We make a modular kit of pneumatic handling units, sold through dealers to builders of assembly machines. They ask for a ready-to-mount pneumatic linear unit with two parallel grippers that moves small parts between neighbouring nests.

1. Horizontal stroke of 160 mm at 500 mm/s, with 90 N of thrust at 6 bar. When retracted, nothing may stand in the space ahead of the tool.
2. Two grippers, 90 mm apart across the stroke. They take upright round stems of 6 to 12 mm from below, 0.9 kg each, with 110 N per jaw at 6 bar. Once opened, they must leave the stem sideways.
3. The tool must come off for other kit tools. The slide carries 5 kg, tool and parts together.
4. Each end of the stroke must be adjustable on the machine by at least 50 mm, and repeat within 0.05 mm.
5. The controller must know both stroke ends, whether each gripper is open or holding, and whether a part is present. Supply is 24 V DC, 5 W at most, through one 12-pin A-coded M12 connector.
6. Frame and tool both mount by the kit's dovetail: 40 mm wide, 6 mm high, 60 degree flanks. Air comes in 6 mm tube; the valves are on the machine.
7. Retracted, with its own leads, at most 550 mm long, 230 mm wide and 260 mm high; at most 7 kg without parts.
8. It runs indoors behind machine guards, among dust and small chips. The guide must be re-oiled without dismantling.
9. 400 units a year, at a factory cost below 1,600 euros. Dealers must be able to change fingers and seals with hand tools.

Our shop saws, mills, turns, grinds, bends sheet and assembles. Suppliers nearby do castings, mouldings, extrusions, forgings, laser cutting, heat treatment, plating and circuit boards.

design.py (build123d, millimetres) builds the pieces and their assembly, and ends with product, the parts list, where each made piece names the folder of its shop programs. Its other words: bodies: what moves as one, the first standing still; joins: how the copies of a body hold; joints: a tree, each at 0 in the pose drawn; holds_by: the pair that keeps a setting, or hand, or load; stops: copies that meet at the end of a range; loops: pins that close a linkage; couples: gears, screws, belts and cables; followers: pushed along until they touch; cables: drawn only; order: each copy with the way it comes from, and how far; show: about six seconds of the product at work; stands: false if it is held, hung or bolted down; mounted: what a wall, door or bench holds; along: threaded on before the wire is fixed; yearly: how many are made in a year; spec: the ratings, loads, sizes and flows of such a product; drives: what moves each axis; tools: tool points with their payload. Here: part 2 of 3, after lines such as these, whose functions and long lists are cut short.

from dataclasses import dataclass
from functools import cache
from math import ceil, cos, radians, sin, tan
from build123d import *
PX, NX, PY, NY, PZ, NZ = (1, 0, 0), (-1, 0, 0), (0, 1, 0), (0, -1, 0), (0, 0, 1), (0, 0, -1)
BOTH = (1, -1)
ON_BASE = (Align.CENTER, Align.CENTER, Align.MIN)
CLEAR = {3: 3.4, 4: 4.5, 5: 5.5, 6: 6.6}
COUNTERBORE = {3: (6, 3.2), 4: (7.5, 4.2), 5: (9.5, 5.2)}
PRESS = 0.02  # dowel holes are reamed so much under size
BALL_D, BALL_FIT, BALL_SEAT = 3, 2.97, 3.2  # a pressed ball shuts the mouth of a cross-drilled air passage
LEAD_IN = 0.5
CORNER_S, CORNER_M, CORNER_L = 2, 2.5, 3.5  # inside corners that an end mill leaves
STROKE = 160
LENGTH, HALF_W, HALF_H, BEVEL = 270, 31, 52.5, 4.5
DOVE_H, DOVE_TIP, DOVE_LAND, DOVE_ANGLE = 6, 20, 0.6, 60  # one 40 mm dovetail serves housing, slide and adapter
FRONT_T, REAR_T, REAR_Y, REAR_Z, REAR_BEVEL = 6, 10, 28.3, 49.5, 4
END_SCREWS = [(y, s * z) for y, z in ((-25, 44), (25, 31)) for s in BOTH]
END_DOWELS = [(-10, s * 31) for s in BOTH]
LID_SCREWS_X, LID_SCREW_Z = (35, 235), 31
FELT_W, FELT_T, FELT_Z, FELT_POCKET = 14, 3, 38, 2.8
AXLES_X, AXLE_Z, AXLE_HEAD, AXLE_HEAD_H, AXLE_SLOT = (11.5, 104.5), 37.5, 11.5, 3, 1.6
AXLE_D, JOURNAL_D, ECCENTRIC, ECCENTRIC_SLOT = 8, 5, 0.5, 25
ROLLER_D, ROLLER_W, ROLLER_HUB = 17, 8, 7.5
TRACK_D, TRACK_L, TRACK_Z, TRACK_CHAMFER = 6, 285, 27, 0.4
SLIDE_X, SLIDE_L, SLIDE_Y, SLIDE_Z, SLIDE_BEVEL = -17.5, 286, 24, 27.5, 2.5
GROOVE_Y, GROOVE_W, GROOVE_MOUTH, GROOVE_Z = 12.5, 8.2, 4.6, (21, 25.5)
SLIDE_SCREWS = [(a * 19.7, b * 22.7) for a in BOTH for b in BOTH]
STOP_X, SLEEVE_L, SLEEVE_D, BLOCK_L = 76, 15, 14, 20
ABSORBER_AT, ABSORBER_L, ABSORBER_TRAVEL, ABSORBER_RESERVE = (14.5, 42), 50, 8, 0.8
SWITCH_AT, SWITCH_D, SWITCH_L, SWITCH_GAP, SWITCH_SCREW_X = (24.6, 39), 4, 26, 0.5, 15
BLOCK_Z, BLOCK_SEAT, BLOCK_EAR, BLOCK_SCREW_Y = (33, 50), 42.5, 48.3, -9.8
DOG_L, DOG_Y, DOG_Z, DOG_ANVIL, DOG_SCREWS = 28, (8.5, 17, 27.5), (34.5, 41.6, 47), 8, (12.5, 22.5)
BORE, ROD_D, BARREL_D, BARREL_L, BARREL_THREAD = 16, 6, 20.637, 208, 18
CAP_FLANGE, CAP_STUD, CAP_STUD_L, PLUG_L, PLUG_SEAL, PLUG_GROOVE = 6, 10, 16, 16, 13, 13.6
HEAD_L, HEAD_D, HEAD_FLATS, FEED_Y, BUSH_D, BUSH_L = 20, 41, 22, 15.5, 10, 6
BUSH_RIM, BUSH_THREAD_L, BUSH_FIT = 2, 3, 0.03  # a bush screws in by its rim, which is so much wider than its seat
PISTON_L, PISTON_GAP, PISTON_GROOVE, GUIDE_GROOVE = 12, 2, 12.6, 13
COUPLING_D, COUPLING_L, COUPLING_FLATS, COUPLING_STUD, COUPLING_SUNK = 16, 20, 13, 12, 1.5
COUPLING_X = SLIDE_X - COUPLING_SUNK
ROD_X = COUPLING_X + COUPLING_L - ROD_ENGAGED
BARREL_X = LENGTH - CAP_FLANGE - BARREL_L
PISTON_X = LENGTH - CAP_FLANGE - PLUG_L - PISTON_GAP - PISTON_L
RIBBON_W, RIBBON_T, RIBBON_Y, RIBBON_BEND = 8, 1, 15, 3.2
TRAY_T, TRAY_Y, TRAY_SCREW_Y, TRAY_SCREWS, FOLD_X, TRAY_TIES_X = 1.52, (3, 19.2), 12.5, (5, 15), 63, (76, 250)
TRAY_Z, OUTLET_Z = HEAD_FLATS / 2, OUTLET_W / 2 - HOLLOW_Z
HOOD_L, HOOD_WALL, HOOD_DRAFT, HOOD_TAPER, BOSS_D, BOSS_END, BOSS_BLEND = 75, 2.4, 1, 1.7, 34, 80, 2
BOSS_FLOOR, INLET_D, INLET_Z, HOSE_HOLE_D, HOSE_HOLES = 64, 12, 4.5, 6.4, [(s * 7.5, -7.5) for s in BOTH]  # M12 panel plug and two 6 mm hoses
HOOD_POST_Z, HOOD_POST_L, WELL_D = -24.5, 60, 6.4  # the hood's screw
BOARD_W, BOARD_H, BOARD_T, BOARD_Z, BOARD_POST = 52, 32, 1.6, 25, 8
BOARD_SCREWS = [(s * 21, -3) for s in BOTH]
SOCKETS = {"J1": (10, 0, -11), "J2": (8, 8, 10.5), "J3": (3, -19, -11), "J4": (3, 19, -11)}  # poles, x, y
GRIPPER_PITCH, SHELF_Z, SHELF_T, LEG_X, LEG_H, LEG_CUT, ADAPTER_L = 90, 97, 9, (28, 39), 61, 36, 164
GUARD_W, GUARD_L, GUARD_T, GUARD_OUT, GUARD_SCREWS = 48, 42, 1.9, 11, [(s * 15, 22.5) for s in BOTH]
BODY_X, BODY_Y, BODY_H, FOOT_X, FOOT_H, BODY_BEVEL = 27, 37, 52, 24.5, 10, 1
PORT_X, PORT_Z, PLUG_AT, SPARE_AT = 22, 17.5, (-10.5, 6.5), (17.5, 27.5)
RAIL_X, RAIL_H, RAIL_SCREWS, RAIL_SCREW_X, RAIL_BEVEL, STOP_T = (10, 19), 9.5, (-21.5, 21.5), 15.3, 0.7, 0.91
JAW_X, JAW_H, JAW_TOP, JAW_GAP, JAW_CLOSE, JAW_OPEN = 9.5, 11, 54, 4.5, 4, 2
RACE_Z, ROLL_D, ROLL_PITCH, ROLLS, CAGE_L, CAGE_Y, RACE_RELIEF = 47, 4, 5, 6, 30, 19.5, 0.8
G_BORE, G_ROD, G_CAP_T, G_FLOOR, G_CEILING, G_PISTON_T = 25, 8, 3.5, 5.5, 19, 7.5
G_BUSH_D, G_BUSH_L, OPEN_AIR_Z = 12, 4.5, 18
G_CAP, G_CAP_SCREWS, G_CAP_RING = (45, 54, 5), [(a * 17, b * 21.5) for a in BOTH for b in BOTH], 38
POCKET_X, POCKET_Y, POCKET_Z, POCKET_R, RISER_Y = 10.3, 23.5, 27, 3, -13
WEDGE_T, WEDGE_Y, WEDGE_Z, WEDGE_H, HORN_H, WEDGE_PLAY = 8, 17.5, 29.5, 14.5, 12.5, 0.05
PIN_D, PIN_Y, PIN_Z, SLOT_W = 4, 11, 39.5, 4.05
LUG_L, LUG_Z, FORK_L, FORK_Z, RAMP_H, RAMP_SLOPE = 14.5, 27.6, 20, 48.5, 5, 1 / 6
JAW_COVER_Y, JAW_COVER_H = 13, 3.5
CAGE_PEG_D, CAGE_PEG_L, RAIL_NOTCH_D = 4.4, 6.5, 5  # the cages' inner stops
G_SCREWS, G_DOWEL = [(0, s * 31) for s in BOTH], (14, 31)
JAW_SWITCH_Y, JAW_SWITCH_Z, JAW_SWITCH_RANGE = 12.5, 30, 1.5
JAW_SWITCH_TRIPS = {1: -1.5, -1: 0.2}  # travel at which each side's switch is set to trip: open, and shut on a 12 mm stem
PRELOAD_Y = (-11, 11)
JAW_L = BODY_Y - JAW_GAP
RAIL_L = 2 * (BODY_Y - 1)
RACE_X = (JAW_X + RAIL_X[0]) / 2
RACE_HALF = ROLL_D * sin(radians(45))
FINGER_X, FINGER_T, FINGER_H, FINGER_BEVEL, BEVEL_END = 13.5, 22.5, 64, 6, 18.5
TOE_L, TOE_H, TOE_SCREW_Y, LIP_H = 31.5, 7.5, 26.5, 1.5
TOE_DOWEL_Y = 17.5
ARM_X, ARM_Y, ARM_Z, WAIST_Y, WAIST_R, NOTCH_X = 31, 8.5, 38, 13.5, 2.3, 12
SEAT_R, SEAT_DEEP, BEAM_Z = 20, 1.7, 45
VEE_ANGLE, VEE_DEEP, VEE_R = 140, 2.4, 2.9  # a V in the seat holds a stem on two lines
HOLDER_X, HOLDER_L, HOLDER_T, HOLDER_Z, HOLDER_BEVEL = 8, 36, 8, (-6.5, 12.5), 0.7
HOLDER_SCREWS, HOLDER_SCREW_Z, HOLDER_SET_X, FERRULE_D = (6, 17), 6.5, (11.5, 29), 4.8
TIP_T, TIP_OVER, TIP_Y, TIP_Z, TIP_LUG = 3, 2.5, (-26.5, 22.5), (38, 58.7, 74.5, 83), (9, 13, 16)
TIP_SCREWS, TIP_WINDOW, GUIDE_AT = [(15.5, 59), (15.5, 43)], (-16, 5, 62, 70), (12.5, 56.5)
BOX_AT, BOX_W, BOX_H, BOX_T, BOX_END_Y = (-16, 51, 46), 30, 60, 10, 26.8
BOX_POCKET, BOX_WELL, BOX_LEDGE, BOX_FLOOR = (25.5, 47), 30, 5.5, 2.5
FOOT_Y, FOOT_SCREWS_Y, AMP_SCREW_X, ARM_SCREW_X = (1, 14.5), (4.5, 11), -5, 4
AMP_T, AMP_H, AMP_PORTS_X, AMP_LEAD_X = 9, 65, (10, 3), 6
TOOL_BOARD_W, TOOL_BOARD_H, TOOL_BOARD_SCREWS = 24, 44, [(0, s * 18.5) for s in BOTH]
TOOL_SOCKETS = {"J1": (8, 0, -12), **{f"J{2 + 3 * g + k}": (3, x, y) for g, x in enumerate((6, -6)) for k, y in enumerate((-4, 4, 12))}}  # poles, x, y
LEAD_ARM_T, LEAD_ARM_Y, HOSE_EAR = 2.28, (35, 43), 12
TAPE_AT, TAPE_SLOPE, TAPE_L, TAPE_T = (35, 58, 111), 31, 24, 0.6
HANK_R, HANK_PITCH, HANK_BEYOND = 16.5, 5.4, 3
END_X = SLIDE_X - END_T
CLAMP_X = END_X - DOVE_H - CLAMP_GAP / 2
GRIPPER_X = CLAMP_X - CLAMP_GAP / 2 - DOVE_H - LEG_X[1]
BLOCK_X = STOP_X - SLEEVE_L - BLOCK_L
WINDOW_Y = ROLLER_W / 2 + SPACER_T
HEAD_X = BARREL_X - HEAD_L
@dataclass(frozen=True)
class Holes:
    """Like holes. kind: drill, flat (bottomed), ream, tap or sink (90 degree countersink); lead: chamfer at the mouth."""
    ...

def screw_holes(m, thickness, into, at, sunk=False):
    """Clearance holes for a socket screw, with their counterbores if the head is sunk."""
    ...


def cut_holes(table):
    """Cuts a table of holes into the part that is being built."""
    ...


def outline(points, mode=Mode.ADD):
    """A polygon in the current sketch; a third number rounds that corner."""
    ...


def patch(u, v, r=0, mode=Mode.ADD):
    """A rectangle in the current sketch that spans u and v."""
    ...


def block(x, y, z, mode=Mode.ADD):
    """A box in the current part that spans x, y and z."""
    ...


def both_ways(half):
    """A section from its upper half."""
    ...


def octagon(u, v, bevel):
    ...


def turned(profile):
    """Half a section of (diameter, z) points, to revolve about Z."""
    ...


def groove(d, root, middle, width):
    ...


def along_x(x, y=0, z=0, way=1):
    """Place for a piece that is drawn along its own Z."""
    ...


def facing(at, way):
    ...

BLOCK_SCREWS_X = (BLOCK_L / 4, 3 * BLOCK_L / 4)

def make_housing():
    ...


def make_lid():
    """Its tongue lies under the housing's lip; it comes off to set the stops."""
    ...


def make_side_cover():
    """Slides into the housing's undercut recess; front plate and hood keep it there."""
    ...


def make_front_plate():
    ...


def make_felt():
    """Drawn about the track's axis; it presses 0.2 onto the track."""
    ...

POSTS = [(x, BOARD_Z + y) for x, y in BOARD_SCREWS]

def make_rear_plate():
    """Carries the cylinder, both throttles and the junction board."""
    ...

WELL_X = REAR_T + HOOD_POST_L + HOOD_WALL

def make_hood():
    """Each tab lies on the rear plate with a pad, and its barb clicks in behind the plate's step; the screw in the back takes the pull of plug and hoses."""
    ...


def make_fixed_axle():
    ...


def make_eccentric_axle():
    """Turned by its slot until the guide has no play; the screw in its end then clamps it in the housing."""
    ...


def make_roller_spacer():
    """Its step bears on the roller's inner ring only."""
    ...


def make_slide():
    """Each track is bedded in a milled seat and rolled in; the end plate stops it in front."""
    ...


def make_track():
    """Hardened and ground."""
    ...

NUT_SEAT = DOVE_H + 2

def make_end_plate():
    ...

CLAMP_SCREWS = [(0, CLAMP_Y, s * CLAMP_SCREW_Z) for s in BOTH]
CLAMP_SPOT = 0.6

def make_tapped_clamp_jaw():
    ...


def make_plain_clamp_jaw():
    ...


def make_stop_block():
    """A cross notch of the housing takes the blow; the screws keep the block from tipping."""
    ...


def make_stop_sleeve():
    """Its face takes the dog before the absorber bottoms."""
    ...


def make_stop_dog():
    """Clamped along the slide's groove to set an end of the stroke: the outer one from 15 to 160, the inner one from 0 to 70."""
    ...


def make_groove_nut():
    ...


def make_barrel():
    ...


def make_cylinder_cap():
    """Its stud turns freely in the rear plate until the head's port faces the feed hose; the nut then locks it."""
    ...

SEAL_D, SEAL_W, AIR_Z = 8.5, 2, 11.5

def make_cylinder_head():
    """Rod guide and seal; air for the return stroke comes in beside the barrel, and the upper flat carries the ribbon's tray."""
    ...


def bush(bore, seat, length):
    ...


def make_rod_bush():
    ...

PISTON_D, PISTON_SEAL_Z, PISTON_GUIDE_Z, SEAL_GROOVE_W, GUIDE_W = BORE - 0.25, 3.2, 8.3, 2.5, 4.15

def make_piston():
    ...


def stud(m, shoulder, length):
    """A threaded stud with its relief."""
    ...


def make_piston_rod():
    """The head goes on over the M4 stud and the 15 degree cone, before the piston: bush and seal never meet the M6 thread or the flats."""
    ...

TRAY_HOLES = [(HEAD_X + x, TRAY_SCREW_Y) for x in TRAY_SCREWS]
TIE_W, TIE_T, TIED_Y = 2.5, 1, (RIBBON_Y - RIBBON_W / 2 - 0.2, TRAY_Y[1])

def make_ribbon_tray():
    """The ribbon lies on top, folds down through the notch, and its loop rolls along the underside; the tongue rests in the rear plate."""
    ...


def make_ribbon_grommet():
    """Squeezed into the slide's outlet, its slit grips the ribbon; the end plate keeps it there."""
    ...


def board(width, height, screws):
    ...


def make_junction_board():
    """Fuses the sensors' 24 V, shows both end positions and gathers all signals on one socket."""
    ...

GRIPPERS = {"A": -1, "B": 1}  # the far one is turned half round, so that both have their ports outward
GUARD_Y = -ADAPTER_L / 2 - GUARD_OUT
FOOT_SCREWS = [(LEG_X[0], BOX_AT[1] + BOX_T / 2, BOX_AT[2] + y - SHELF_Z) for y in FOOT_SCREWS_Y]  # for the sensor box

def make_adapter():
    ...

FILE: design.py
@cache
def make_guard_plate():
    with BuildPart() as part:
        with BuildSketch():
            patch((-GUARD_W / 2, GUARD_W / 2), (0, GUARD_L), 1.5)
            with Locations(*GUARD_SCREWS):
                Circle(CLEAR[3] / 2, mode=Mode.SUBTRACT)
        extrude(amount=GUARD_T)
    return part.part


# ---------------------------------------------------------------- sensor box
BOX = Plane(BOX_AT, x_dir=NX, z_dir=PY)
TAPE = Plane(TAPE_AT, x_dir=PY, z_dir=(cos(radians(TAPE_SLOPE)), 0, -sin(radians(TAPE_SLOPE))))
FOOT_END = BOX_AT[0] - GRIPPER_X - LEG_X[1]
AMP_SCREWS, ARM_SCREWS = ([(x, s * BOX_END_Y) for s in BOTH] for x in (AMP_SCREW_X, ARM_SCREW_X))
BOX_HOLES = [Holes("tap", 3, BOX_T, NZ, [(*p, BOX_T) for p in AMP_SCREWS + ARM_SCREWS], True),
             Holes("tap", 3, BOX_LEDGE, NZ, [(*p, BOX_LEDGE) for p in TOOL_BOARD_SCREWS], True),
             Holes("tap", 3, 10, NX, [(FOOT_END, y, BOX_T / 2) for y in FOOT_SCREWS_Y])]


@cache
def make_sensor_box():
    """Holds the tool board, and the two amplifiers on its back. Its foot passes between the clamp's screws, so it comes off with the tool."""
    with BuildPart() as part:
        with BuildSketch():
            x, y = BOX_W / 2, BOX_H / 2
            outline([(-x, -y, 1), (x, -y, 1), (x, FOOT_Y[0], CORNER_L), (FOOT_END, FOOT_Y[0]), (FOOT_END, FOOT_Y[1]), (x, FOOT_Y[1], CORNER_L), (x, y, 1), (-x, y, 1)])
        extrude(amount=BOX_T)
        for height, floor in ((BOX_POCKET[1], BOX_LEDGE), (BOX_WELL, BOX_FLOOR)):
            with BuildSketch(Plane.XY.offset(floor)):
                RectangleRounded(BOX_POCKET[0], height, CORNER_M)
            extrude(amount=BOX_T - floor, mode=Mode.SUBTRACT)
        cut_holes(BOX_HOLES)
    return part.part


@cache
def make_tool_board():
    """Shares the ribbon's 24 V out to four jaw switches and two amplifiers, and puts their six signals on it."""
    return board(TOOL_BOARD_W, TOOL_BOARD_H, TOOL_BOARD_SCREWS)


@cache
def make_lead_arm():
    """The box's lid, with a window for each socket, an ear to tie the machine's gripper hoses to, and an arm whose hook lies in the taped hank."""
    def hook(along, layer, *radius):
        return (*tuple(BOX.to_local_coords(TAPE.from_local_coords((0, layer, along))))[:2], *radius)

    def on_arm(along, y, *radius):
        x0, y0 = hook(along, 0)
        return (x0 - (y - y0) * tan(radians(TAPE_SLOPE)), y, *radius)

    x, y, (low, high), neck = BOX_W / 2, BOX_H / 2, LEAD_ARM_Y, (TAPE_L + 1.5, TAPE_L + 8.5)
    with BuildPart() as part:
        with BuildSketch():
            outline([(-x, -y, 1), (x + HOSE_EAR, -y, 2), (x + HOSE_EAR, -y / 2, 2), (x, -y / 2, 2), (x, y, 1), (-x / 3, y, 3), (-x / 3, high, 6), on_arm(neck[0], high, 1),
                     hook(neck[0], -HANK_PITCH), hook(1, -HANK_PITCH, 2), hook(1, HANK_PITCH, 2), hook(neck[1], HANK_PITCH, 7), on_arm(neck[1], low, 4), (-x, low, 3)])
            for poles, *at in TOOL_SOCKETS.values():
                with Locations(tuple(at)):
                    Rectangle(2 * poles + 2.7, 5.3, mode=Mode.SUBTRACT)
            with Locations((x + HOSE_EAR / 2, -0.75 * y)):
                SlotOverall(9, 4, rotation=90, mode=Mode.SUBTRACT)
            with Locations(*ARM_SCREWS):
                Circle(CLEAR[3] / 2, mode=Mode.SUBTRACT)
        extrude(amount=LEAD_ARM_T)
    return part.part


# ---------------------------------------------------------------- gripper
CHANNEL_Z, CHANNEL_X = BODY_H - RAIL_H, RAIL_X[1] + 0.05
ROD_SEAL_Z, ROD_SEAL_D = G_CEILING + G_BUSH_L + SEAL_W / 2, G_ROD + 2.5
PLUG_SEAT, G_LEAD, G_BUSH_LEAD = 4.5, 0.6, 0.4
STEM_HOLES = [Holes("drill", G_ROD + 0.3, POCKET_Z - G_CEILING, PZ, [(0, 0, G_CEILING)], True), Holes("flat", ROD_SEAL_D, G_BUSH_L + SEAL_W, PZ, [(0, 0, G_CEILING)])]
BODY_HOLES = [
    Holes("tap", 3, 7, PZ, [(*p, G_CAP_T) for p in G_CAP_SCREWS]),
    Holes("tap", 5, 10, PZ, [(*p, 0) for p in G_SCREWS]),
    Holes("drill", 4.1, 6, PZ, [(*G_DOWEL, 0)], lead=0.3),
    Holes("tap", 3, 8, NZ, [(s * RAIL_SCREW_X, y, CHANNEL_Z) for s in BOTH for y in (0, *RAIL_SCREWS)]),
    Holes("tap", 3, BODY_X - CHANNEL_X, NX, [(BODY_X, y, RACE_Z) for y in PRELOAD_Y], True),
    *[Holes("tap", 6, 6, (-s, 0, 0), [(s * BODY_X, JAW_SWITCH_Y, JAW_SWITCH_Z)], fine=0.75) for s in BOTH],
    *[Holes("drill", SWITCH_D + 0.1, BODY_X - POCKET_X, (-s, 0, 0), [(s * BODY_X, JAW_SWITCH_Y, JAW_SWITCH_Z)], True) for s in BOTH],
    Holes("tap", 4, 7, PY, [(s * SPARE_AT[0], -BODY_Y, SPARE_AT[1]) for s in BOTH]),
    Holes("tap", 5, 5, PY, [(s * PORT_X, -BODY_Y, PORT_Z) for s in BOTH]),
    # opening air: right port, along the body and across to the top of the bore
    Holes("drill", 3.3, BODY_Y + 1, PY, [(PORT_X, -BODY_Y, PORT_Z)]),
    Holes("ream", BALL_FIT, BALL_SEAT, NX, [(BODY_X, 0, OPEN_AIR_Z)]),
    Holes("drill", 2, BODY_X - G_BORE / 2 + 0.5, NX, [(BODY_X, 0, OPEN_AIR_Z)]),
    # closing air: left port, across, down the riser and along to the bottom of the bore
    Holes("drill", 3.3, BODY_Y + RISER_Y + 1, PY, [(-PORT_X, -BODY_Y, PORT_Z)]),
    Holes("ream", BALL_FIT, BALL_SEAT, PX, [(-BODY_X, RISER_Y, PORT_Z)]),
    Holes("drill", 2, BODY_X + PLUG_AT[0] + 0.5, PX, [(-BODY_X, RISER_Y, PORT_Z)]),
    Holes("drill", 2.5, PORT_Z - G_CAP_T + 1.5, PZ, [(PLUG_AT[0], RISER_Y, G_CAP_T)]),
    Holes("flat", COUNTERBORE[4][0], PLUG_SEAT, PY, [(PLUG_AT[0], -BODY_Y, PLUG_AT[1])]),
    Holes("tap", 4, 7, PY, [(PLUG_AT[0], PLUG_SEAT - BODY_Y, PLUG_AT[1])]),
    Holes("drill", 2.5, BODY_Y - PLUG_SEAT - 6, PY, [(PLUG_AT[0], PLUG_SEAT - BODY_Y, PLUG_AT[1])])]


@cache
def make_gripper_body():
    """Two hard-anodised ribs in the pocket guide the wedge: they take the side force when one finger touches first, 375 N at most."""
    with BuildPart() as part:
        with BuildSketch(Plane.XY.offset(FOOT_H)):
            outline(octagon(BODY_X, BODY_Y, BODY_BEVEL))
        extrude(amount=BODY_H - FOOT_H)
        with BuildSketch():
            outline(octagon(FOOT_X, BODY_Y, BODY_BEVEL))
        extrude(amount=FOOT_H)
        block((-CHANNEL_X, CHANNEL_X), (-BODY_Y, BODY_Y), (CHANNEL_Z, BODY_H), Mode.SUBTRACT)
        chamfer(part.edges().group_by(Axis.Z)[-1], LEAD_IN)
        with BuildSketch(Plane.XY.offset(POCKET_Z)):  # the jaws' forks run in the lanes beside the ribs
            rib = WEDGE_T / 2 - 0.1
            lane = [(rib, WEDGE_Y + WEDGE_PLAY), (rib, POCKET_Y, POCKET_R), (POCKET_X, POCKET_Y, POCKET_R)]
            outline(both_ways([*[(-x, *rest) for x, *rest in reversed(lane)], *lane]))
        extrude(amount=CHANNEL_Z - POCKET_Z, mode=Mode.SUBTRACT)
        with BuildSketch():
            RectangleRounded(*G_CAP)
        extrude(amount=G_CAP_T, mode=Mode.SUBTRACT)
        revolve(turned([(0, G_CAP_T), (G_BORE + 2 * G_LEAD, G_CAP_T), (G_BORE, G_CAP_T + G_LEAD), (G_BORE, G_CEILING), (0, G_CEILING)]), Axis.Z, mode=Mode.SUBTRACT)
        cut_holes([Holes("tap", G_BUSH_D + BUSH_RIM, BUSH_THREAD_L, PZ, [(0, 0, G_CEILING)], True, fine=1, lead=G_BUSH_LEAD),
                   Holes("flat", G_BUSH_D, G_BUSH_L, PZ, [(0, 0, G_CEILING)]), *STEM_HOLES, *BODY_HOLES])
    return part.part


@cache
def make_stem_bush():
    """Guides the stem and shuts the seal's pocket; it unscrews from below once the piston is out."""
    return bush(G_ROD, G_BUSH_D, G_BUSH_L)


G_CAP_HOLES = [Holes("drill", CLEAR[3], G_CAP_T, PZ, [(*p, 0) for p in G_CAP_SCREWS], True), Holes("sink", 6.9, 0, PZ, [(*p, 0) for p in G_CAP_SCREWS])]
RING_GROOVE = (2.1, 1.15)


@cache
def make_bore_cap():
    """Closes the bore on a face seal; its boss is the piston's lower stop."""
    with BuildPart() as part:
        with BuildSketch():
            RectangleRounded(G_CAP[0] - 0.2, G_CAP[1] - 0.2, G_CAP[2])
        extrude(amount=G_CAP_T)
        chamfer(part.edges().group_by(Axis.Z)[-1], LEAD_IN)
        Cylinder(7, G_FLOOR, align=ON_BASE)
        with BuildSketch(Plane.XY.offset(G_CAP_T)):
            Circle((G_CAP_RING + 1.5 + RING_GROOVE[0]) / 2)
            Circle((G_CAP_RING + 1.5 - RING_GROOVE[0]) / 2, mode=Mode.SUBTRACT)
        extrude(amount=-RING_GROOVE[1], mode=Mode.SUBTRACT)
        cut_holes(G_CAP_HOLES)
    return part.part


G_PISTON_Z = G_FLOOR + JAW_OPEN
G_PISTON_D, G_ROD_FIT, G_RIM, G_BOSS, G_STUD = G_BORE - 0.3, G_ROD - 0.06, 6.5, 16, 7
G_GUIDE, G_SEAL = (23, 1.8, 2.15), (22.6, 4.6, SEAL_W)  # grooves: root, middle, width
G_SHOULDER = WEDGE_Z - G_PISTON_Z
G_PISTON_PROFILE = [(0, 0), (G_PISTON_D - 0.8, 0), (G_PISTON_D, 0.4), *groove(G_PISTON_D, *G_GUIDE), *groove(G_PISTON_D, *G_SEAL), (G_PISTON_D, G_RIM),
                    (G_BOSS, G_RIM), (G_BOSS, G_PISTON_T), (G_ROD_FIT, G_PISTON_T), (G_ROD_FIT, G_SHOULDER - 1), (G_ROD_FIT - 0.7, G_SHOULDER), *stud(5, G_SHOULDER, G_STUD)]
G_PISTON_HOLES = [Holes("drill", 2.5, 2.5, PZ, [(s * 5, 0, 0) for s in BOTH])]  # for a pin spanner


@cache
def make_gripper_piston():
    """It runs on a PTFE ring and its stem in bronze, so no metal touches the bore."""
    with BuildPart() as part:
        revolve(turned(G_PISTON_PROFILE), Axis.Z)
        cut_holes(G_PISTON_HOLES)
    return part.part


SLOT_END, SLOT_L = (PIN_Y - JAW_CLOSE - 0.3, PIN_Z - WEDGE_Z - JAW_CLOSE - 0.3), 15
WEDGE_HOLES = [Holes("tap", 5, G_STUD + 1.2, PZ, [(0, 0, 0)])]


def wedge(stock):
    """stock: what is left for grinding on the slots' flanks and on both ends."""
    with BuildPart() as part:
        with BuildSketch(Plane.YZ):
            patch((-WEDGE_Y - stock, WEDGE_Y + stock), (0, WEDGE_H), 1)
            for s in BOTH:
                with Locations(Pos(s * SLOT_END[0], SLOT_END[1]) * Rot(0, 0, 90 - s * 45) * Pos(SLOT_L / 2, 0)):
                    SlotCenterToCenter(SLOT_L, SLOT_W - 2 * stock, mode=Mode.SUBTRACT)
                patch((s * (WEDGE_Y - 3), s * (WEDGE_Y + 1)), (HORN_H, WEDGE_H), mode=Mode.SUBTRACT)
        extrude(amount=WEDGE_T / 2, both=True)
        cut_holes(WEDGE_HOLES)
    return part.part


@cache
def make_wedge():
    """Two slots at 45 degrees, open at the top for the grinding wheel: the jaws move as far as the piston, and close as it rises."""
    return wedge(0)


def race(x, z, way):
    """A 90 degree raceway about the rollers' centre, cut toward way, with a relief at its root."""
    root, half = RACE_HALF - RACE_RELIEF / 2, RACE_RELIEF / 2
    return [(x, z - RACE_HALF), (x + way * root, z - half), (x + way * (RACE_HALF + 0.1), z - half), (x + way * (RACE_HALF + 0.1), z + half), (x + way * root, z + half), (x, z + RACE_HALF)]


JAW_RACE_Z, JAW_FILLET = RACE_Z - JAW_TOP, 0.8
JAW_HOLES = [Holes("ream", PIN_D - PRESS, 2 * JAW_X, NX, [(JAW_X, PIN_Y - JAW_GAP, PIN_Z - JAW_TOP)], True, lead=0.3),
             Holes("ream", 3 - PRESS, JAW_TOP - FORK_Z, NZ, [(0, TOE_DOWEL_Y, 0)], True),
             Holes("tap", 4, 5.6, NZ, [(0, TOE_SCREW_Y, 0)]),
             Holes("tap", 3, 3.3, NY, [(0, JAW_L, JAW_RACE_Z)]),
             Holes("drill", 2, JAW_L - TOE_SCREW_Y, NY, [(0, JAW_L, JAW_RACE_Z)]),
             Holes("drill", 1.6, 2 * JAW_X, NX, [(JAW_X, TOE_SCREW_Y, JAW_RACE_Z)], True)]


def ramp(side, y):
    """How far out a cheek's ramp stands. One nears its switch as the jaw opens, the other as it shuts."""
    return JAW_X - RAMP_SLOPE * (y if side > 0 else LUG_L - y)


@cache
def make_jaw():
    """A switch that is slid 0.1 in its collet trips 0.6 further along the jaw's travel, so each can be set anywhere in it."""
    with BuildPart() as part:
        block((-JAW_X, JAW_X), (0, JAW_L), (-JAW_H, 0))
        block((-JAW_X, JAW_X), (0, LUG_L), (LUG_Z - JAW_TOP, -JAW_H))
        fillet(part.edges().filter_by(Axis.X).sort_by_distance((0, LUG_L, -JAW_H))[0], JAW_FILLET)
        with BuildPart(mode=Mode.SUBTRACT) as fork:  # for the wedge
            with BuildSketch(Plane.XY.offset(FORK_Z - JAW_TOP)):
                patch((-WEDGE_T / 2 - 0.15, WEDGE_T / 2 + 0.15), (-5, FORK_L), CORNER_L)
            extrude(amount=LUG_Z - FORK_Z)
            fillet(fork.edges().group_by(Axis.Z)[-1], JAW_FILLET)
        with BuildSketch(Plane.XY.offset(LUG_Z - JAW_TOP)):  # ramps for the switches
            for s in BOTH:
                outline([*[(s * ramp(s, y), y) for y in (0, LUG_L)], *[(s * (JAW_X + 1), y) for y in (LUG_L, 0)]])
        extrude(amount=RAMP_H, mode=Mode.SUBTRACT)
        with BuildSketch(Plane.XZ):
            for s in BOTH:
                outline(race(s * RACE_X, JAW_RACE_Z, -s))
        extrude(amount=-JAW_L, mode=Mode.SUBTRACT)
        cut_holes(JAW_HOLES)
    return part.part


RAIL_HOLES = [*screw_holes(3, RAIL_H, NZ, [(RAIL_SCREW_X, y, RAIL_H) for y in RAIL_SCREWS], sunk=True), *screw_holes(3, RAIL_H, NZ, [(RAIL_SCREW_X, 0, RAIL_H)]),
              *[Holes("tap", 3, 5.5, (0, -s, 0), [(RAIL_SCREW_X, s * RAIL_L / 2, RACE_Z - CHANNEL_Z)]) for s in BOTH]]


@cache
def make_rail():
    with BuildPart() as part:
        with BuildSketch(Plane.XZ):
            patch(RAIL_X, (0, RAIL_H))
            outline(race(RACE_X, RACE_Z - CHANNEL_Z, 1), Mode.SUBTRACT)
        extrude(amount=RAIL_L / 2, both=True)
        chamfer(part.edges().filter_by(Axis.X).group_by(Axis.Z)[-1], RAIL_BEVEL)
        with Locations((RAIL_X[0], 0, 0)):  # notch for the cover's peg, where no roller runs
            Cylinder(RAIL_NOTCH_D / 2, RAIL_H, align=ON_BASE, mode=Mode.SUBTRACT)
        cut_holes(RAIL_HOLES)
    return part.part


JAW_COVER_X, JAW_COVER_ROOM = RAIL_X[1] - 0.2, (JAW_X + 0.3, JAW_TOP - BODY_H + 0.15)
JAW_COVER_HOLES = screw_holes(3, JAW_COVER_H, PZ, [(s * RAIL_SCREW_X, 0, 0) for s in BOTH])


@cache
def make_jaw_cover():
    """Bridges the jaws from rail to rail and keeps chips out of pocket and raceways; its screws are the rails' middle ones."""
    with BuildPart() as part:
        block((-JAW_COVER_X, JAW_COVER_X), (-JAW_COVER_Y, JAW_COVER_Y), (0, JAW_COVER_H))
        with BuildSketch():  # a peg hangs in each raceway between the two cages and stops them creeping inward
            with Locations(*[(s * RAIL_X[0], 0) for s in BOTH]):
                Circle(CAGE_PEG_D / 2)
        extrude(amount=-CAGE_PEG_L)
        block((-JAW_COVER_ROOM[0], JAW_COVER_ROOM[0]), (-JAW_COVER_Y, JAW_COVER_Y), (-CAGE_PEG_L, JAW_COVER_ROOM[1]), Mode.SUBTRACT)
        cut_holes(JAW_COVER_HOLES)
    return part.part


CAGE_STOP = ((JAW_X + 0.1 - RAIL_SCREW_X, RAIL_X[1] - 0.1 - RAIL_SCREW_X), (-4.4, 4.4), 0.5)


@cache
def make_cage_stop():
    """Shuts the raceway at each end of a rail."""
    with BuildPart() as part:
        with BuildSketch():
            patch(*CAGE_STOP)
            Circle(CLEAR[3] / 2, mode=Mode.SUBTRACT)
        extrude(amount=STOP_T)
    return part.part


# ---------------------------------------------------------------- fingers and their sensors
def finger_holes(side):
    outer = side * FINGER_T
    on_arm = Holes("tap", 4, 7.5, NX, [(ARM_X, *p) for p in TIP_SCREWS]) if side > 0 else Holes("tap", 3, 7, NX, [(ARM_X, -GUIDE_AT[0], GUIDE_AT[1])])
    return [Holes("drill", CLEAR[4], TOE_H, PZ, [(0, side * TOE_SCREW_Y, 0)], True),
            Holes("ream", 3 + PRESS, 6.5, PZ, [(0, side * TOE_DOWEL_Y, 0)], lead=0.3),
            Holes("drill", 3.5, FINGER_T - SEAT_DEEP + 0.5, (0, -side, 0), [(0, outer, BEAM_Z)], True),
            Holes("tap", 3, 6.5, (0, -side, 0), [(HOLDER_X + x, outer, BEAM_Z + HOLDER_SCREW_Z) for x in HOLDER_SCREWS]), on_arm]


def finger(side):
    """side 1 stands on the far jaw, -1 on the near one. Lips and dowel place it; the full grip asks 1.3 kN of its class 12.9 screw, a quarter of the preload."""
    handed = lambda points: [(side * p[0], *p[1:]) for p in points]
    with BuildPart() as part:
        with BuildSketch(Plane.YZ):
            outline(handed([(WAIST_Y, -LIP_H), (TOE_L, -LIP_H), (TOE_L, TOE_H), (FINGER_T, TOE_H), (FINGER_T, FINGER_H), (0, FINGER_H), (0, ARM_Z),
                            (WAIST_Y, ARM_Z, WAIST_R)]))
        extrude(amount=FINGER_X, both=True)
        block((FINGER_X, ARM_X), (0, side * FINGER_T), (ARM_Z, FINGER_H))
        block((NOTCH_X, ARM_X), (0, side * ARM_Y), (ARM_Z, FINGER_H), Mode.SUBTRACT)
        with BuildSketch(Plane.XY.offset(ARM_Z)):
            with Locations((0, side * (SEAT_DEEP - SEAT_R))):
                Circle(SEAT_R)
            wide = VEE_DEEP * tan(radians(VEE_ANGLE / 2))
            outline([(-wide, 0), (wide, 0), (0, side * VEE_DEEP, VEE_R)])
        extrude(amount=FINGER_H - ARM_Z, mode=Mode.SUBTRACT)
        with Locations((0, side * (SEAT_DEEP - SEAT_R), FINGER_H - LEAD_IN)):
            Cone(SEAT_R, SEAT_R + LEAD_IN, LEAD_IN, align=ON_BASE, mode=Mode.SUBTRACT)
        with BuildSketch(Plane.YZ.offset(-FINGER_X)):
            outline(handed([(FINGER_T - FINGER_BEVEL, FINGER_H), (FINGER_T, FINGER_H), (FINGER_T, FINGER_H - FINGER_BEVEL)]))
        extrude(amount=FINGER_X + BEVEL_END, mode=Mode.SUBTRACT)
        block((-JAW_X - 0.03, JAW_X + 0.03), (0, side * TOE_L), (-LIP_H, 0), Mode.SUBTRACT)
        cut_holes(finger_holes(side))
    return part.part


@cache
def make_far_finger():
    return finger(1)


@cache
def make_near_finger():
    return finger(-1)


TIP_HOLES = screw_holes(4, TIP_T, NX, [(TIP_T, *p) for p in TIP_SCREWS])
TIP_LEDGE = FINGER_H + 0.3


def tip(forked):
    """Screwed to the far finger; its free end runs under the head of a shoulder screw in the near one."""
    (near, far), (foot, low, top, peak), (ramp, crest, back) = TIP_Y, TIP_Z, TIP_LUG
    lugs = [(far, peak), (far - 3, peak), (far - 3, peak - 4), (back, peak - 4)] if forked else [(far, top), (back, top)]
    with BuildPart() as part:
        with BuildSketch(Plane.YZ.offset(-TIP_OVER)):
            outline([(near, low), (ARM_Y, low, CORNER_M), (ARM_Y, foot), (far, foot), *lugs[:-2 if forked else -1],
                     *[(*p, 1.7) for p in lugs[-2 if forked else -1:]], (back, peak), (crest, peak), (ramp, top, CORNER_S), (near, top)])
            patch(TIP_WINDOW[:2], TIP_WINDOW[2:], CORNER_M, Mode.SUBTRACT)
        extrude(amount=TIP_OVER + TIP_T)
        block((-TIP_OVER, 0), TIP_Y, (foot, TIP_LEDGE), Mode.SUBTRACT)
        cut_holes(TIP_HOLES)
    return part.part


@cache
def make_forked_tip():
    return tip(True)


@cache
def make_plain_tip():
    return tip(False)


FERRULE_SEAT = (-FERRULE_D / 2, FERRULE_D / 2 + 0.5)


def holder_holes(side):
    return [*screw_holes(3, HOLDER_T, (0, -side, 0), [(x, side * HOLDER_T, HOLDER_SCREW_Z) for x in HOLDER_SCREWS], sunk=True),
            Holes("tap", 3, HOLDER_Z[1] - FERRULE_SEAT[1], NZ, [(x, side * HOLDER_T / 2, HOLDER_Z[1]) for x in HOLDER_SET_X], True)]


def fibre_holder(side):
    with BuildPart() as part:
        block((0, HOLDER_L), (0, side * HOLDER_T), HOLDER_Z)
        chamfer(part.edges().filter_by(Axis.X).group_by(Axis.Y)[-1 if side > 0 else 0], HOLDER_BEVEL)
        block((0, HOLDER_L), (0, side * (HOLDER_T + FERRULE_D) / 2), FERRULE_SEAT, Mode.SUBTRACT)
        cut_holes(holder_holes(side))
    return part.part


@cache
def make_far_fibre_holder():
    return fibre_holder(1)


@cache
def make_near_fibre_holder():
    return fibre_holder(-1)


# ---------------------------------------------------------------- bought parts
HEADS = {3: (5.5, 3, 2.5), 4: (7, 4, 3), 5: (8.5, 5, 4)}  # ISO 4762: diameter, height, key


def hexagon(across, z0, z1, mode=Mode.ADD):
    """A hexagon bar in the current part, with its flats toward X."""
    with BuildSketch(Plane.XY.offset(z0), mode=Mode.PRIVATE) as section:
        RegularPolygon(across / 2, 6, major_radius=False, rotation=30)
    extrude(section.sketch, z1 - z0, mode=mode)


@cache
def screw(standard, m, length):
    d, h, key = HEADS[m]
    shank = [(0, -length), (0.77 * m, -length), (m, 0.12 * m - length)]
    head, top, key = {"ISO4762": ([(m, 0), (d, 0), (d, 0.9 * h), (0.9 * d, h)], h, key),
                      "ISO7380": ([(m, 0), (1.9 * m, 0), (1.9 * m, 0.25), (1.6 * m, 0.3 * m), (m, 0.55 * m)], 0.55 * m, 2),
                      "ISO10642": ([(m, -0.62 * m), (2.24 * m, 0)], 0, 2),
                      "ISO4026": ([(m, 0)], 0, 1.5)}[standard]
    with BuildPart() as part:
        revolve(turned([*shank, *head, (0, top)]), Axis.Z)
        hexagon(key, top - 0.55 * (top or m), top, Mode.SUBTRACT)
    return part.part


@cache
def ring(bore, outside, thickness):
    with BuildPart() as part:
        revolve(turned([(bore, 0), (outside, 0), (outside, thickness), (bore, thickness)]), Axis.Z)
    return part.part


@cache
def nut(m, across, height):
    with BuildPart() as part:
        hexagon(across, 0, height)
        Hole(m / 2)
    return part.part


@cache
def dowel(d, length):
    with BuildPart() as part:
        Cylinder(d / 2, length, align=ON_BASE)
        chamfer(part.edges().filter_by(GeomType.CIRCLE), d / 10)
    return part.part


@cache
def make_ball():
    with BuildPart() as part:
        Sphere(BALL_D / 2)
    return part.part


@cache
def o_ring(bore, cord):
    with BuildPart() as part:
        Torus((bore + cord) / 2, cord / 2)
    return part.part


@cache
def revolved(*profile):
    with BuildPart() as part:
        revolve(turned(profile), Axis.Z)
    return part.part


@cache
def make_roller_ring():
    with BuildPart() as part:
        Cylinder(ROLLER_D / 2, ROLLER_W - 1)
        Hole(ROLLER_HUB / 2 + 0.03)
        Torus(AXLE_Z - TRACK_Z + 0.05, TRACK_D / 2 + 0.05, mode=Mode.SUBTRACT)
    return part.part


@cache
def roller_cage(hand):
    """Crossed rollers in a strip, laid so that the inner one holds the jaw down and the outer one bears it.
    The worst roller carries 230 N at the rated grip and 310 N at the piston's full force; 4 mm rollers are allowed 390 N."""
    with BuildPart() as part:
        Box(0.3, CAGE_L, ROLL_D + 2.5)
        for k in range(ROLLS):
            with Locations((0, (k - (ROLLS - 1) / 2) * ROLL_PITCH, 0)):
                Cylinder(ROLL_D / 2, ROLL_D - 0.2, rotation=(0, hand * (45 if k % 2 else -45), 0))
    return part.part


BUTTON_L = 4
ABSORBER_X = STOP_X - ABSORBER_RESERVE - BUTTON_L


def make_absorber():
    return revolved((0, -ABSORBER_L), (9, -ABSORBER_L), (10, 0.5 - ABSORBER_L), (10, 0), (3.05, 0), (3.05, -24), (0, -24))


def make_plunger():
    return revolved((0, -22), (3, -22), (3, -BUTTON_L), (8, -BUTTON_L), (8, -0.5), (7, 0), (0, 0))


@cache
def make_coupling():
    with BuildPart() as part:
        revolve(turned([(0, -COUPLING_STUD), (6, -COUPLING_STUD), (6, 0), (COUPLING_D, 0), (COUPLING_D, COUPLING_L - 7), (0, COUPLING_L - 7)]), Axis.Z)
        for s in BOTH:
            block((s * COUPLING_FLATS / 2, s * COUPLING_D), (-COUPLING_D, COUPLING_D), (0, 6), Mode.SUBTRACT)
        hexagon(10, COUPLING_L - 7, COUPLING_L)
        cut_holes([Holes("flat", 6, 8, NZ, [(0, 0, COUPLING_L)])])
    return part.part


FITTING_L, FITTING_GRIP, GASKET_T = 15, 11, 0.5


@cache
def make_fitting():
    with BuildPart() as part:
        revolve(turned([(0, -3.5), (5, -3.5), (5, GASKET_T), (7.8, GASKET_T), (7.8, FITTING_L - 2), (6.5, FITTING_L - 2), (6.5, FITTING_L), (0, FITTING_L)]), Axis.Z)
        hexagon(8, GASKET_T, 4)
        cut_holes([Holes("flat", 4, FITTING_GRIP, NZ, [(0, 0, FITTING_L)])])
        Hole(1.25)
    return part.part


ELBOW_AXIS, ELBOW_L = 13, 17.5


def push_in_elbow(top, knob):
    """M5 stud, hexagon and a swivel body whose 6 mm push-in outlet points along +X."""
    with BuildPart() as part:
        revolve(turned([(0, -3.5), (5, -3.5), (5, GASKET_T), (9.5, GASKET_T), (9.5, top - 1), (7.5, top), *knob]), Axis.Z)
        hexagon(10, GASKET_T, 4.5)
        with Locations(along_x(0, 0, ELBOW_AXIS)):
            Cylinder(4.6, 7, align=ON_BASE)
            with Locations((0, 0, 6)):
                Cylinder(5.8, ELBOW_L - 6, align=ON_BASE)
        if not knob[1:]:
            hexagon(7, top, top + 2)
        cut_holes([Holes("flat", 2.5, ELBOW_AXIS + 4.5, PZ, [(0, 0, -3.5)]), Holes("flat", 6, 11, NX, [(ELBOW_L, 0, ELBOW_AXIS)]),
                   Holes("flat", 8.5, 3, NX, [(ELBOW_L, 0, ELBOW_AXIS)]), Holes("flat", 3, ELBOW_L, NX, [(ELBOW_L, 0, ELBOW_AXIS)])])
    return part.part


@cache
def make_elbow():
    return push_in_elbow(18, [(0, 18)])


@cache
def make_throttle():
    return push_in_elbow(20, [(4, 20), (4, 24), (8, 24), (8, 28), (0, 28)])


def make_release_ring():
    return revolved((6.2, -3), (8.5, -3), (8.5, 1), (12, 1), (12.5, 1.5), (12.5, 3), (11.5, 3.5), (7, 3.5), (6.2, 2.8))


@cache
def make_switch_clamp():
    with BuildPart() as part:
        revolve(turned([(0, -4.5), (6, -4.5), (6, 0), (7, 0), (7, 5), (5.5, 6), (0, 6)]), Axis.Z)
        hexagon(8, 0, 4)
        Hole(SWITCH_D / 2)
    return part.part


@cache
def make_guide_screw():
    with BuildPart() as part:
        revolve(turned([(0, -5), (3, -5), (3, 0), (4, 0), (4, TIP_T + 0.2), (7, TIP_T + 0.2), (7, TIP_T + 4.6), (6.2, TIP_T + 5), (0, TIP_T + 5)]), Axis.Z)
        hexagon(2, TIP_T + 2.5, TIP_T + 5, Mode.SUBTRACT)
    return part.part


@cache
def make_fibre_end():
    """Ferrule along X, and the tip that bends round into the finger."""
    reach = HOLDER_T / 2
    with BuildPart() as part:
        with BuildLine() as path:
            Line((1, 0), (reach - HOLDER_X, 0))
            RadiusArc((reach - HOLDER_X, 0), (-HOLDER_X, -reach), -reach)
            Line((-HOLDER_X, -reach), (-HOLDER_X, -reach - 12))
        with BuildSketch(Plane.YZ.offset(1)):
            Circle(1.4)
        sweep(path=path.line)
        with Locations(along_x(0)):
            Cylinder(FERRULE_D / 2, HOLDER_L + 1, align=ON_BASE)
    return part.part


AMP_Y = (BOX_H / 2 - AMP_H, BOX_H / 2)


@cache
def make_amplifier():
    """Slim fibre amplifier: two fibre ports on top, its lead below, and display and keys toward the housing."""
    with BuildPart() as part:
        block((-BOX_W / 2, BOX_W / 2), AMP_Y, (-AMP_T, 0))
        block((-BOX_W / 2, 0.5 - BOX_W / 2), (AMP_Y[0] + 8, AMP_Y[1] - 15), (1 - AMP_T, -1), Mode.SUBTRACT)
        cut_holes([Holes("drill", 3.2, AMP_T, NZ, [(*p, 0) for p in AMP_SCREWS], True), Holes("flat", 2.2, 12, NY, [(x, AMP_Y[1], -AMP_T / 2) for x in AMP_PORTS_X])])
    return part.part


INLET_BACK = 8


@cache
def make_inlet():
    """M12 panel plug, 12 pins, A-coded (IEC 61076-2-101); the machine's lead screws onto it."""
    with BuildPart() as part:
        revolve(turned([(0, -INLET_BACK), (INLET_D, -INLET_BACK), (INLET_D, 15), (8.3, 15), (8.3, 5), (0, 5)]), Axis.Z)
        hexagon(15, 0, 3)
    return part.part


@cache
def post(length):
    with BuildPart() as part:
        hexagon(5.5, 0, length)
        revolve(turned([(0, -6), (3, -6), (3, 0), (0, 0)]), Axis.Z)
        cut_holes([Holes("flat", 3, 6, NZ, [(0, 0, length)])])
    return part.part


SOCKET_H, SOCKET_PLUG_H = 6, 8

@cache
def socket(poles):
    """JST PH shrouded header with its key slot."""
    with BuildPart() as part:
        Box(2 * poles + 1.9, 4.5, SOCKET_H, align=ON_BASE)
        block((-poles - 0.45, poles + 0.45), (-1.75, 1.75), (1.5, SOCKET_H), Mode.SUBTRACT)
        block((1.5 - poles, poles - 1.5), (-3, 0), (2.5, SOCKET_H), Mode.SUBTRACT)
    return part.part


@cache
def lead_plug(poles):
    with BuildPart() as part:
        block((-poles - 0.48, poles + 0.48), (-1.78, 1.78), (1.5, SOCKET_H))
        block((1.6 - poles, poles - 1.6), (-2.25, 0), (2.6, SOCKET_H))
        block((-poles - 0.9, poles + 0.9), (-2.25, 2.25), (SOCKET_H, SOCKET_PLUG_H))
    return part.part


TIE = Plane((4, 38, 165), x_dir=(0.84, 0.16, 0.52), z_dir=(0.34, 0.59, -0.73))
LEAD_TIE = Plane((20, 57, 120), x_dir=(0.63, 0.05, 0.78), z_dir=(0.59, 0.62, -0.52))
PAIR_TIE = Plane((-34, 26, 143), x_dir=(-0.54, 0.84, 0), z_dir=(0.62, 0.4, 0.68))


@cache
def make_tape():
    with BuildPart() as part:
        with BuildSketch():
            for wall, mode in ((TAPE_T, Mode.ADD), (0, Mode.SUBTRACT)):
                RectangleRounded(2 * (HANK_R + 1.5 * HANK_PITCH + wall), 2 * (HANK_PITCH + wall), HANK_PITCH / 2 + wall, mode=mode)
        extrude(amount=TAPE_L)
    return part.part


@cache
def cable_tie(wide, high, radius, tail=0):
    """Drawn tight round a bundle of those sizes, with its head toward +X."""
    head = wide / 2 + TIE_T + 3
    with BuildPart() as part:
        with BuildSketch():
            RectangleRounded(wide + 2 * TIE_T, high + 2 * TIE_T, radius + TIE_T)
            RectangleRounded(wide, high, radius, mode=Mode.SUBTRACT)
            patch((wide / 2 + TIE_T / 2, head), (-2, 2))
            if tail:
                outline([(head - 1, -0.5), (head + tail, 1.5), (head + tail, 2.5), (head - 1, 0.5)])
        extrude(amount=TIE_W / 2, both=True)
    return part.part


def tray_tie(layers):
    """Round the tray's edge and so many layers of ribbon."""
    return cable_tie(TRAY_T + layers * RIBBON_T, TIED_Y[1] - TIED_Y[0], 0.2)


# ---------------------------------------------------------------- places
AXIS = Pos(0, 0, HALF_H)
ENDS = [AXIS, Pos(LENGTH, 0, HALF_H) * Rot(0, 180, 0)]  # top and bottom stop
DOGS = [AXIS * Pos(STOP_X + STROKE, 0, 0), ENDS[1] * Pos(STOP_X, 0, 0)]
ROLLERS = [(x + ECCENTRIC * (s > 0), HALF_H + s * AXLE_Z) for s in BOTH for x in AXLES_X]
BOARD = AXIS * along_x(LENGTH + REAR_T + BOARD_POST, 0, BOARD_Z)
SHELF = Pos(GRIPPER_X, 0, SHELF_Z)
CENTRES = [SHELF * Pos(0, s * GRIPPER_PITCH / 2, 0) for s in GRIPPERS.values()]
BODIES = [CENTRES[0], CENTRES[1] * Rot(0, 0, 180)]
SIDES = [(centre, side) for centre in CENTRES for side in (-1, 1)]  # jaws 1 to 4, from near to far
JAWS = [centre * Rot(0, 0, 90 - 90 * side) * Pos(0, JAW_GAP, JAW_TOP) for centre, side in SIDES]
FINGERS = [centre * Pos(0, side * JAW_GAP, JAW_TOP) for centre, side in SIDES]
HOLDERS = [finger_at * Pos(HOLDER_X, side * FINGER_T, BEAM_Z) for finger_at, (_, side) in zip(FINGERS, SIDES)]
RAILS = [body * Rot(0, 0, turn) * Pos(0, 0, CHANNEL_Z) for body in BODIES for turn in (0, 180)]
CAGES = {hand: [jaw * Pos(hand * RACE_X, CAGE_Y - JAW_GAP, JAW_RACE_Z) for jaw in JAWS] for hand in BOTH}
RAIL_ENDS = [rail * Location(Plane((RAIL_SCREW_X, s * RAIL_L / 2, RACE_Z - CHANNEL_Z), x_dir=PX, z_dir=(0, s, 0))) for rail in RAILS for s in BOTH]
ELBOWS = [body * Location(Plane((s * PORT_X, -BODY_Y, PORT_Z), x_dir=(cos(radians(a)), 0, sin(radians(a))), z_dir=NY)) for body in BODIES for s, a in ((1, 160), (-1, 90))]
THROTTLES = [AXIS * along_x(LENGTH + x, y) * Rot(0, 0, turn) for x, y, turn in ((CAP_STUD_L, 0, -50), (REAR_T, -FEED_Y, -90))]
JAW_SWITCHES = [body * facing((s * (ramp(s, JAW_SWITCH_Y - JAW_GAP + trip) + JAW_SWITCH_RANGE), JAW_SWITCH_Y, JAW_SWITCH_Z), (s, 0, 0))
                for body in BODIES for s, trip in JAW_SWITCH_TRIPS.items()]
INLET = AXIS * along_x(LENGTH + BOSS_FLOOR, 0, INLET_Z)
TOOL_BOARD = Location(BOX) * Pos(0, 0, BOX_LEDGE)
AMPLIFIERS = [Location(BOX) * Pos(0, 0, -k * AMP_T) for k in (1, 0)]
TRAY_TIES = [AXIS * Location(Plane((x, sum(TIED_Y) / 2, TRAY_Z + (TRAY_T + rise) / 2), x_dir=PZ, z_dir=PX)) for x, rise in zip(TRAY_TIES_X, (0, RIBBON_T))]
FEED_FITTINGS = [AXIS * along_x(x, -FEED_Y, 0, way) for x, way in ((LENGTH, -1), (BARREL_X, 1))]
FEED_X = (BARREL_X + FITTING_L - FITTING_GRIP, LENGTH - FITTING_L + FITTING_GRIP)


def axle_at(x, z, turn):
    return Pos(x, -HALF_W, HALF_H + z) * Rot(0, -turn, 0) * Rot(-90, 0, 0)


def on_board(ref):
    return BOARD * Pos(*SOCKETS[ref][1:], BOARD_T)


def on_tool_board(ref):
    return TOOL_BOARD * Pos(*TOOL_SOCKETS[ref][1:], BOARD_T)


def cap(m, length):
    return screw("ISO4762", m, length)


RIBBON_ENDS = [on_board("J2"), on_tool_board("J1")]
LEAD_ENDS = [on_board("J3"), on_board("J4"), *[on_tool_board(ref) for ref in TOOL_SOCKETS if ref != "J1"]]

if __name__ == "__main__":
    assembly = Compound(children=[
        AXIS * make_housing(),  # Housing-1
        *[end * make_lid() for end in ENDS],  # Lid
        *[AXIS * facing((x, HALF_W, s * LID_SCREW_Z), PY) * screw("ISO7380", 3, 6) for s in BOTH for x in LID_SCREWS_X],  # Lid screw
        AXIS * Pos(0, -HALF_W, 0) * make_side_cover(),  # Side cover-1
        AXIS * make_front_plate(),  # Front plate-1
        *[AXIS * Rot(turn, 0, 0) * along_x(-FELT_T, 0, TRACK_Z) * make_felt() for turn in (0, 180)],  # Felt wiper
        AXIS * Pos(-FRONT_T / 2, 0, HALF_H) * revolved((0, -4), (3, -4), (3, 0), (5.8, 0), (5.8, 2.2), (5, 3.8), (3, 4.8), (1.2, 5), (1.2, 4.4), (0, 4.4)),  # Oil nipple-1
        AXIS * facing((-FRONT_T / 2, 0, 0.2 - HALF_H), NZ) * screw("ISO4026", 3, 5),  # Oil plug-1
        *[AXIS * along_x(COUNTERBORE[3][1] - FRONT_T, *p, -1) * cap(3, 10) for p in END_SCREWS],  # Front screw
        *[AXIS * along_x(x, *p) * dowel(3, 10) for x in (-5.2, LENGTH - 4.8) for p in END_DOWELS],  # Plate dowel
        AXIS * Pos(LENGTH, 0, 0) * make_rear_plate(),  # Rear plate-1
        *[AXIS * along_x(LENGTH + REAR_T, *p) * cap(3, 16) for p in END_SCREWS],  # Rear screw
        AXIS * Pos(LENGTH, 0, 0) * make_hood(),  # Hood-1
        AXIS * along_x(LENGTH + REAR_T, 0, HOOD_POST_Z) * post(HOOD_POST_L),  # Hood post-1
        AXIS * along_x(LENGTH + WELL_X, 0, HOOD_POST_Z) * screw("ISO7380", 3, 6),  # Hood screw-1
        INLET * make_inlet(),  # Control inlet-1
        INLET * facing((0, 0, -HOOD_WALL), NZ) * nut(INLET_D, 15, 3),  # Inlet nut-1
        *[axle_at(x, AXLE_Z, 0) * make_eccentric_axle() for x in AXLES_X],  # Eccentric axle
        *[axle_at(x, -AXLE_Z, turn) * make_fixed_axle() for x, turn in zip(AXLES_X, (-60, 35))],  # Fixed axle
        *[facing((x, -WINDOW_Y, z), PY) * make_roller_spacer() for x, z in ROLLERS],  # Roller spacer
        *[facing((x, -ROLLER_W / 2, z), PY) * ring(JOURNAL_D, ROLLER_HUB, ROLLER_W) for x, z in ROLLERS],  # Roller hub
        *[facing((x, 0, z), PY) * make_roller_ring() for x, z in ROLLERS],  # Roller ring
        *[facing((x, ROLLER_W / 2, z), PY) * ring(3.2, 7, 0.5) for x, z in ROLLERS],  # Axle washer
        *[facing((x, ROLLER_W / 2 + 0.5, z), PY) * cap(3, 6) for x, z in ROLLERS],  # Axle screw
        *[end * Pos(BLOCK_X, 0, 0) * make_stop_block() for end in ENDS],  # Stop block
        *[end * Pos(BLOCK_X + x, BLOCK_SCREW_Y, BLOCK_EAR - COUNTERBORE[3][1]) * cap(3, 10) for end in ENDS for x in BLOCK_SCREWS_X],  # Block screw
        *[end * along_x(ABSORBER_X, *ABSORBER_AT) * make_absorber() for end in ENDS],  # Absorber
        *[end * along_x(STOP_X + out, *ABSORBER_AT) * make_plunger() for end, out in zip(ENDS, (ABSORBER_TRAVEL - ABSORBER_RESERVE, 0))],  # Absorber plunger
        *[end * along_x(STOP_X - SLEEVE_L, *ABSORBER_AT) * make_stop_sleeve() for end in ENDS],  # Stop sleeve
        *[end * along_x(BLOCK_X, *ABSORBER_AT, -1) * nut(10, 13, 3) for end in ENDS],  # Absorber nut
        *[end * along_x(STOP_X - SWITCH_GAP, *SWITCH_AT, -1) * dowel(SWITCH_D, SWITCH_L) for end in ENDS],  # End switch
        *[end * Pos(BLOCK_X + SWITCH_SCREW_X, SWITCH_AT[0], SWITCH_AT[1] + SWITCH_D / 2 + 5) * screw("ISO4026", 3, 5) for end in ENDS],  # Switch screw
        AXIS * along_x(LENGTH, way=-1) * make_cylinder_cap(),  # Cylinder cap-1
        AXIS * along_x(LENGTH + REAR_T) * nut(CAP_STUD, 16, 5),  # Cylinder nut-1
        AXIS * along_x(BARREL_X) * make_barrel(),  # Barrel-1
        AXIS * along_x(HEAD_X) * make_cylinder_head(),  # Cylinder head-1
        AXIS * Pos(0, 0, TRAY_Z) * make_ribbon_tray(),  # Ribbon tray-1
        *[AXIS * Pos(*p, TRAY_Z + TRAY_T) * screw("ISO7380", 3, 8) for p in TRAY_HOLES],  # Tray screw
        TRAY_TIES[0] * tray_tie(2),  # Loop tie-1
        TRAY_TIES[1] * tray_tie(1),  # Tray tie-1
        *[AXIS * along_x(x) * o_ring(13, 1.5) for x in (BARREL_X + BARREL_L - PLUG_SEAL, BARREL_X + PLUG_SEAL)],  # Barrel seal
        AXIS * along_x(HEAD_X) * make_rod_bush(),  # Rod bush-1
        AXIS * along_x(HEAD_X + BUSH_L + SEAL_W / 2) * o_ring(6, 1.5),  # Rod seal-1
        AXIS * Pos(HEAD_X + AIR_Z, BALL_SEAT / 2 - HEAD_D / 2, 0) * make_ball(),  # Head plug-1
        *[at * make_fitting() for at in FEED_FITTINGS],  # Feed fitting
        *[at * ring(5, 7.8, GASKET_T) for at in (*FEED_FITTINGS, *THROTTLES, *ELBOWS)],  # Port gasket
        AXIS * along_x(FEED_X[0], -FEED_Y) * ring(2.5, 4, FEED_X[1] - FEED_X[0]),  # Feed hose-1
        *[at * make_throttle() for at in THROTTLES],  # Throttle
        *[at * along_x(ELBOW_L, 0, ELBOW_AXIS) * make_release_ring() for at in THROTTLES],  # Throttle ring
        *[AXIS * along_x(LENGTH + REAR_T, *p) * post(BOARD_POST) for p in POSTS],  # Board post
        BOARD * make_junction_board(),  # Junction board-1
        *[BOARD * Pos(*p, BOARD_T) * screw("ISO7380", 3, 6) for p in BOARD_SCREWS],  # Board screw
        on_board("J1") * socket(10),  # Control socket-1
        *[at * socket(8) for at in RIBBON_ENDS],  # Tool socket
        *[at * socket(3) for at in LEAD_ENDS],  # Switch socket
        on_board("J1") * lead_plug(10),  # Control plug-1
        *[at * lead_plug(8) for at in RIBBON_ENDS],  # Tool plug
        *[at * lead_plug(3) for at in LEAD_ENDS],  # Switch plug
        AXIS * Pos(SLIDE_X, 0, 0) * make_slide(),  # Slide-1
        AXIS * Pos(SLIDE_X, SLIDE_Y, OUTLET_Z) * Rot(90, 0, 0) * make_ribbon_grommet(),  # Ribbon grommet-1
        *[AXIS * along_x(SLIDE_X, 0, s * TRACK_Z) * make_track() for s in BOTH],  # Track
        *[at * make_stop_dog() for at in DOGS],  # Stop dog
        *[at * Pos(0, GROOVE_Y, GROOVE_Z[1]) * make_groove_nut() for at in DOGS],  # Groove nut
        *[at * Pos(x, GROOVE_Y, DOG_Z[1]) * cap(4, 20) for at in DOGS for x in DOG_SCREWS],  # Dog screw
        AXIS * along_x(PISTON_X) * make_piston(),  # Piston-1
        AXIS * along_x(PISTON_X + PISTON_SEAL_Z) * o_ring(12, 2),  # Piston seal-1
        AXIS * along_x(PISTON_X + PISTON_GUIDE_Z - 2) * ring(GUIDE_GROOVE, BORE - 0.06, 4),  # Guide ring-1
        AXIS * along_x(ROD_X) * make_piston_rod(),  # Piston rod-1
        AXIS * along_x(COUPLING_X) * make_coupling(),  # Rod coupling-1
        AXIS * along_x(COUPLING_X + COUPLING_L) * nut(6, 10, 3),  # Rod nut-1
        AXIS * along_x(END_X - DOVE_H + NUT_SEAT, way=-1) * nut(6, 10, 5.2),  # Coupling nut-1
        AXIS * Pos(SLIDE_X, 0, 0) * make_end_plate(),  # End plate-1
        *[AXIS * along_x(END_X + COUNTERBORE[4][1], *p, -1) * cap(4, 12) for p in SLIDE_SCREWS],  # End plate screw
        AXIS * Pos(CLAMP_X, 0, 0) * Rot(0, 0, 180) * make_tapped_clamp_jaw(),  # Tapped clamp jaw-1
        AXIS * Pos(CLAMP_X, 0, 0) * make_plain_clamp_jaw(),  # Plain clamp jaw-1
        *[AXIS * facing((CLAMP_X, y - CLAMP_SPOT, z), PY) * cap(4, 50) for _, y, z in CLAMP_SCREWS],  # Clamp screw
        SHELF * make_adapter(),  # Adapter-1
        Location(BOX) * make_sensor_box(),  # Sensor box-1
        *[SHELF * facing(p, NX) * cap(3, 20) for p in FOOT_SCREWS],  # Box screw
        *[at * make_amplifier() for at in AMPLIFIERS],  # Fibre amplifier
        *[Location(BOX) * facing((*p, -2 * AMP_T), NZ) * cap(3, 25) for p in AMP_SCREWS],  # Amplifier screw
        TOOL_BOARD * make_tool_board(),  # Tool board-1
        *[TOOL_BOARD * Pos(*p, BOARD_T) * screw("ISO7380", 3, 6) for p in TOOL_BOARD_SCREWS],  # Tool board screw
        Location(BOX) * Pos(0, 0, BOX_T) * make_lead_arm(),  # Lead arm-1
        *[Location(BOX) * Pos(*p, BOX_T + LEAD_ARM_T) * screw("ISO7380", 3, 8) for p in ARM_SCREWS],  # Arm screw
        SHELF * Pos(0, GUARD_Y, -SHELF_T - GUARD_T) * make_guard_plate(),  # Guard plate-1
        *[SHELF * facing((x, GUARD_Y + y, -SHELF_T - GUARD_T), NZ) * screw("ISO7380", 3, 6) for x, y in GUARD_SCREWS],  # Guard screw
        *[at * Pos(*G_DOWEL, -7) * dowel(4, 12) for at in BODIES],  # Gripper dowel
        *[at * facing((*p, COUNTERBORE[5][1] - SHELF_T), NZ) * cap(5, 12) for at in BODIES for p in G_SCREWS],  # Gripper screw
        *[at * make_gripper_body() for at in BODIES],  # Gripper body
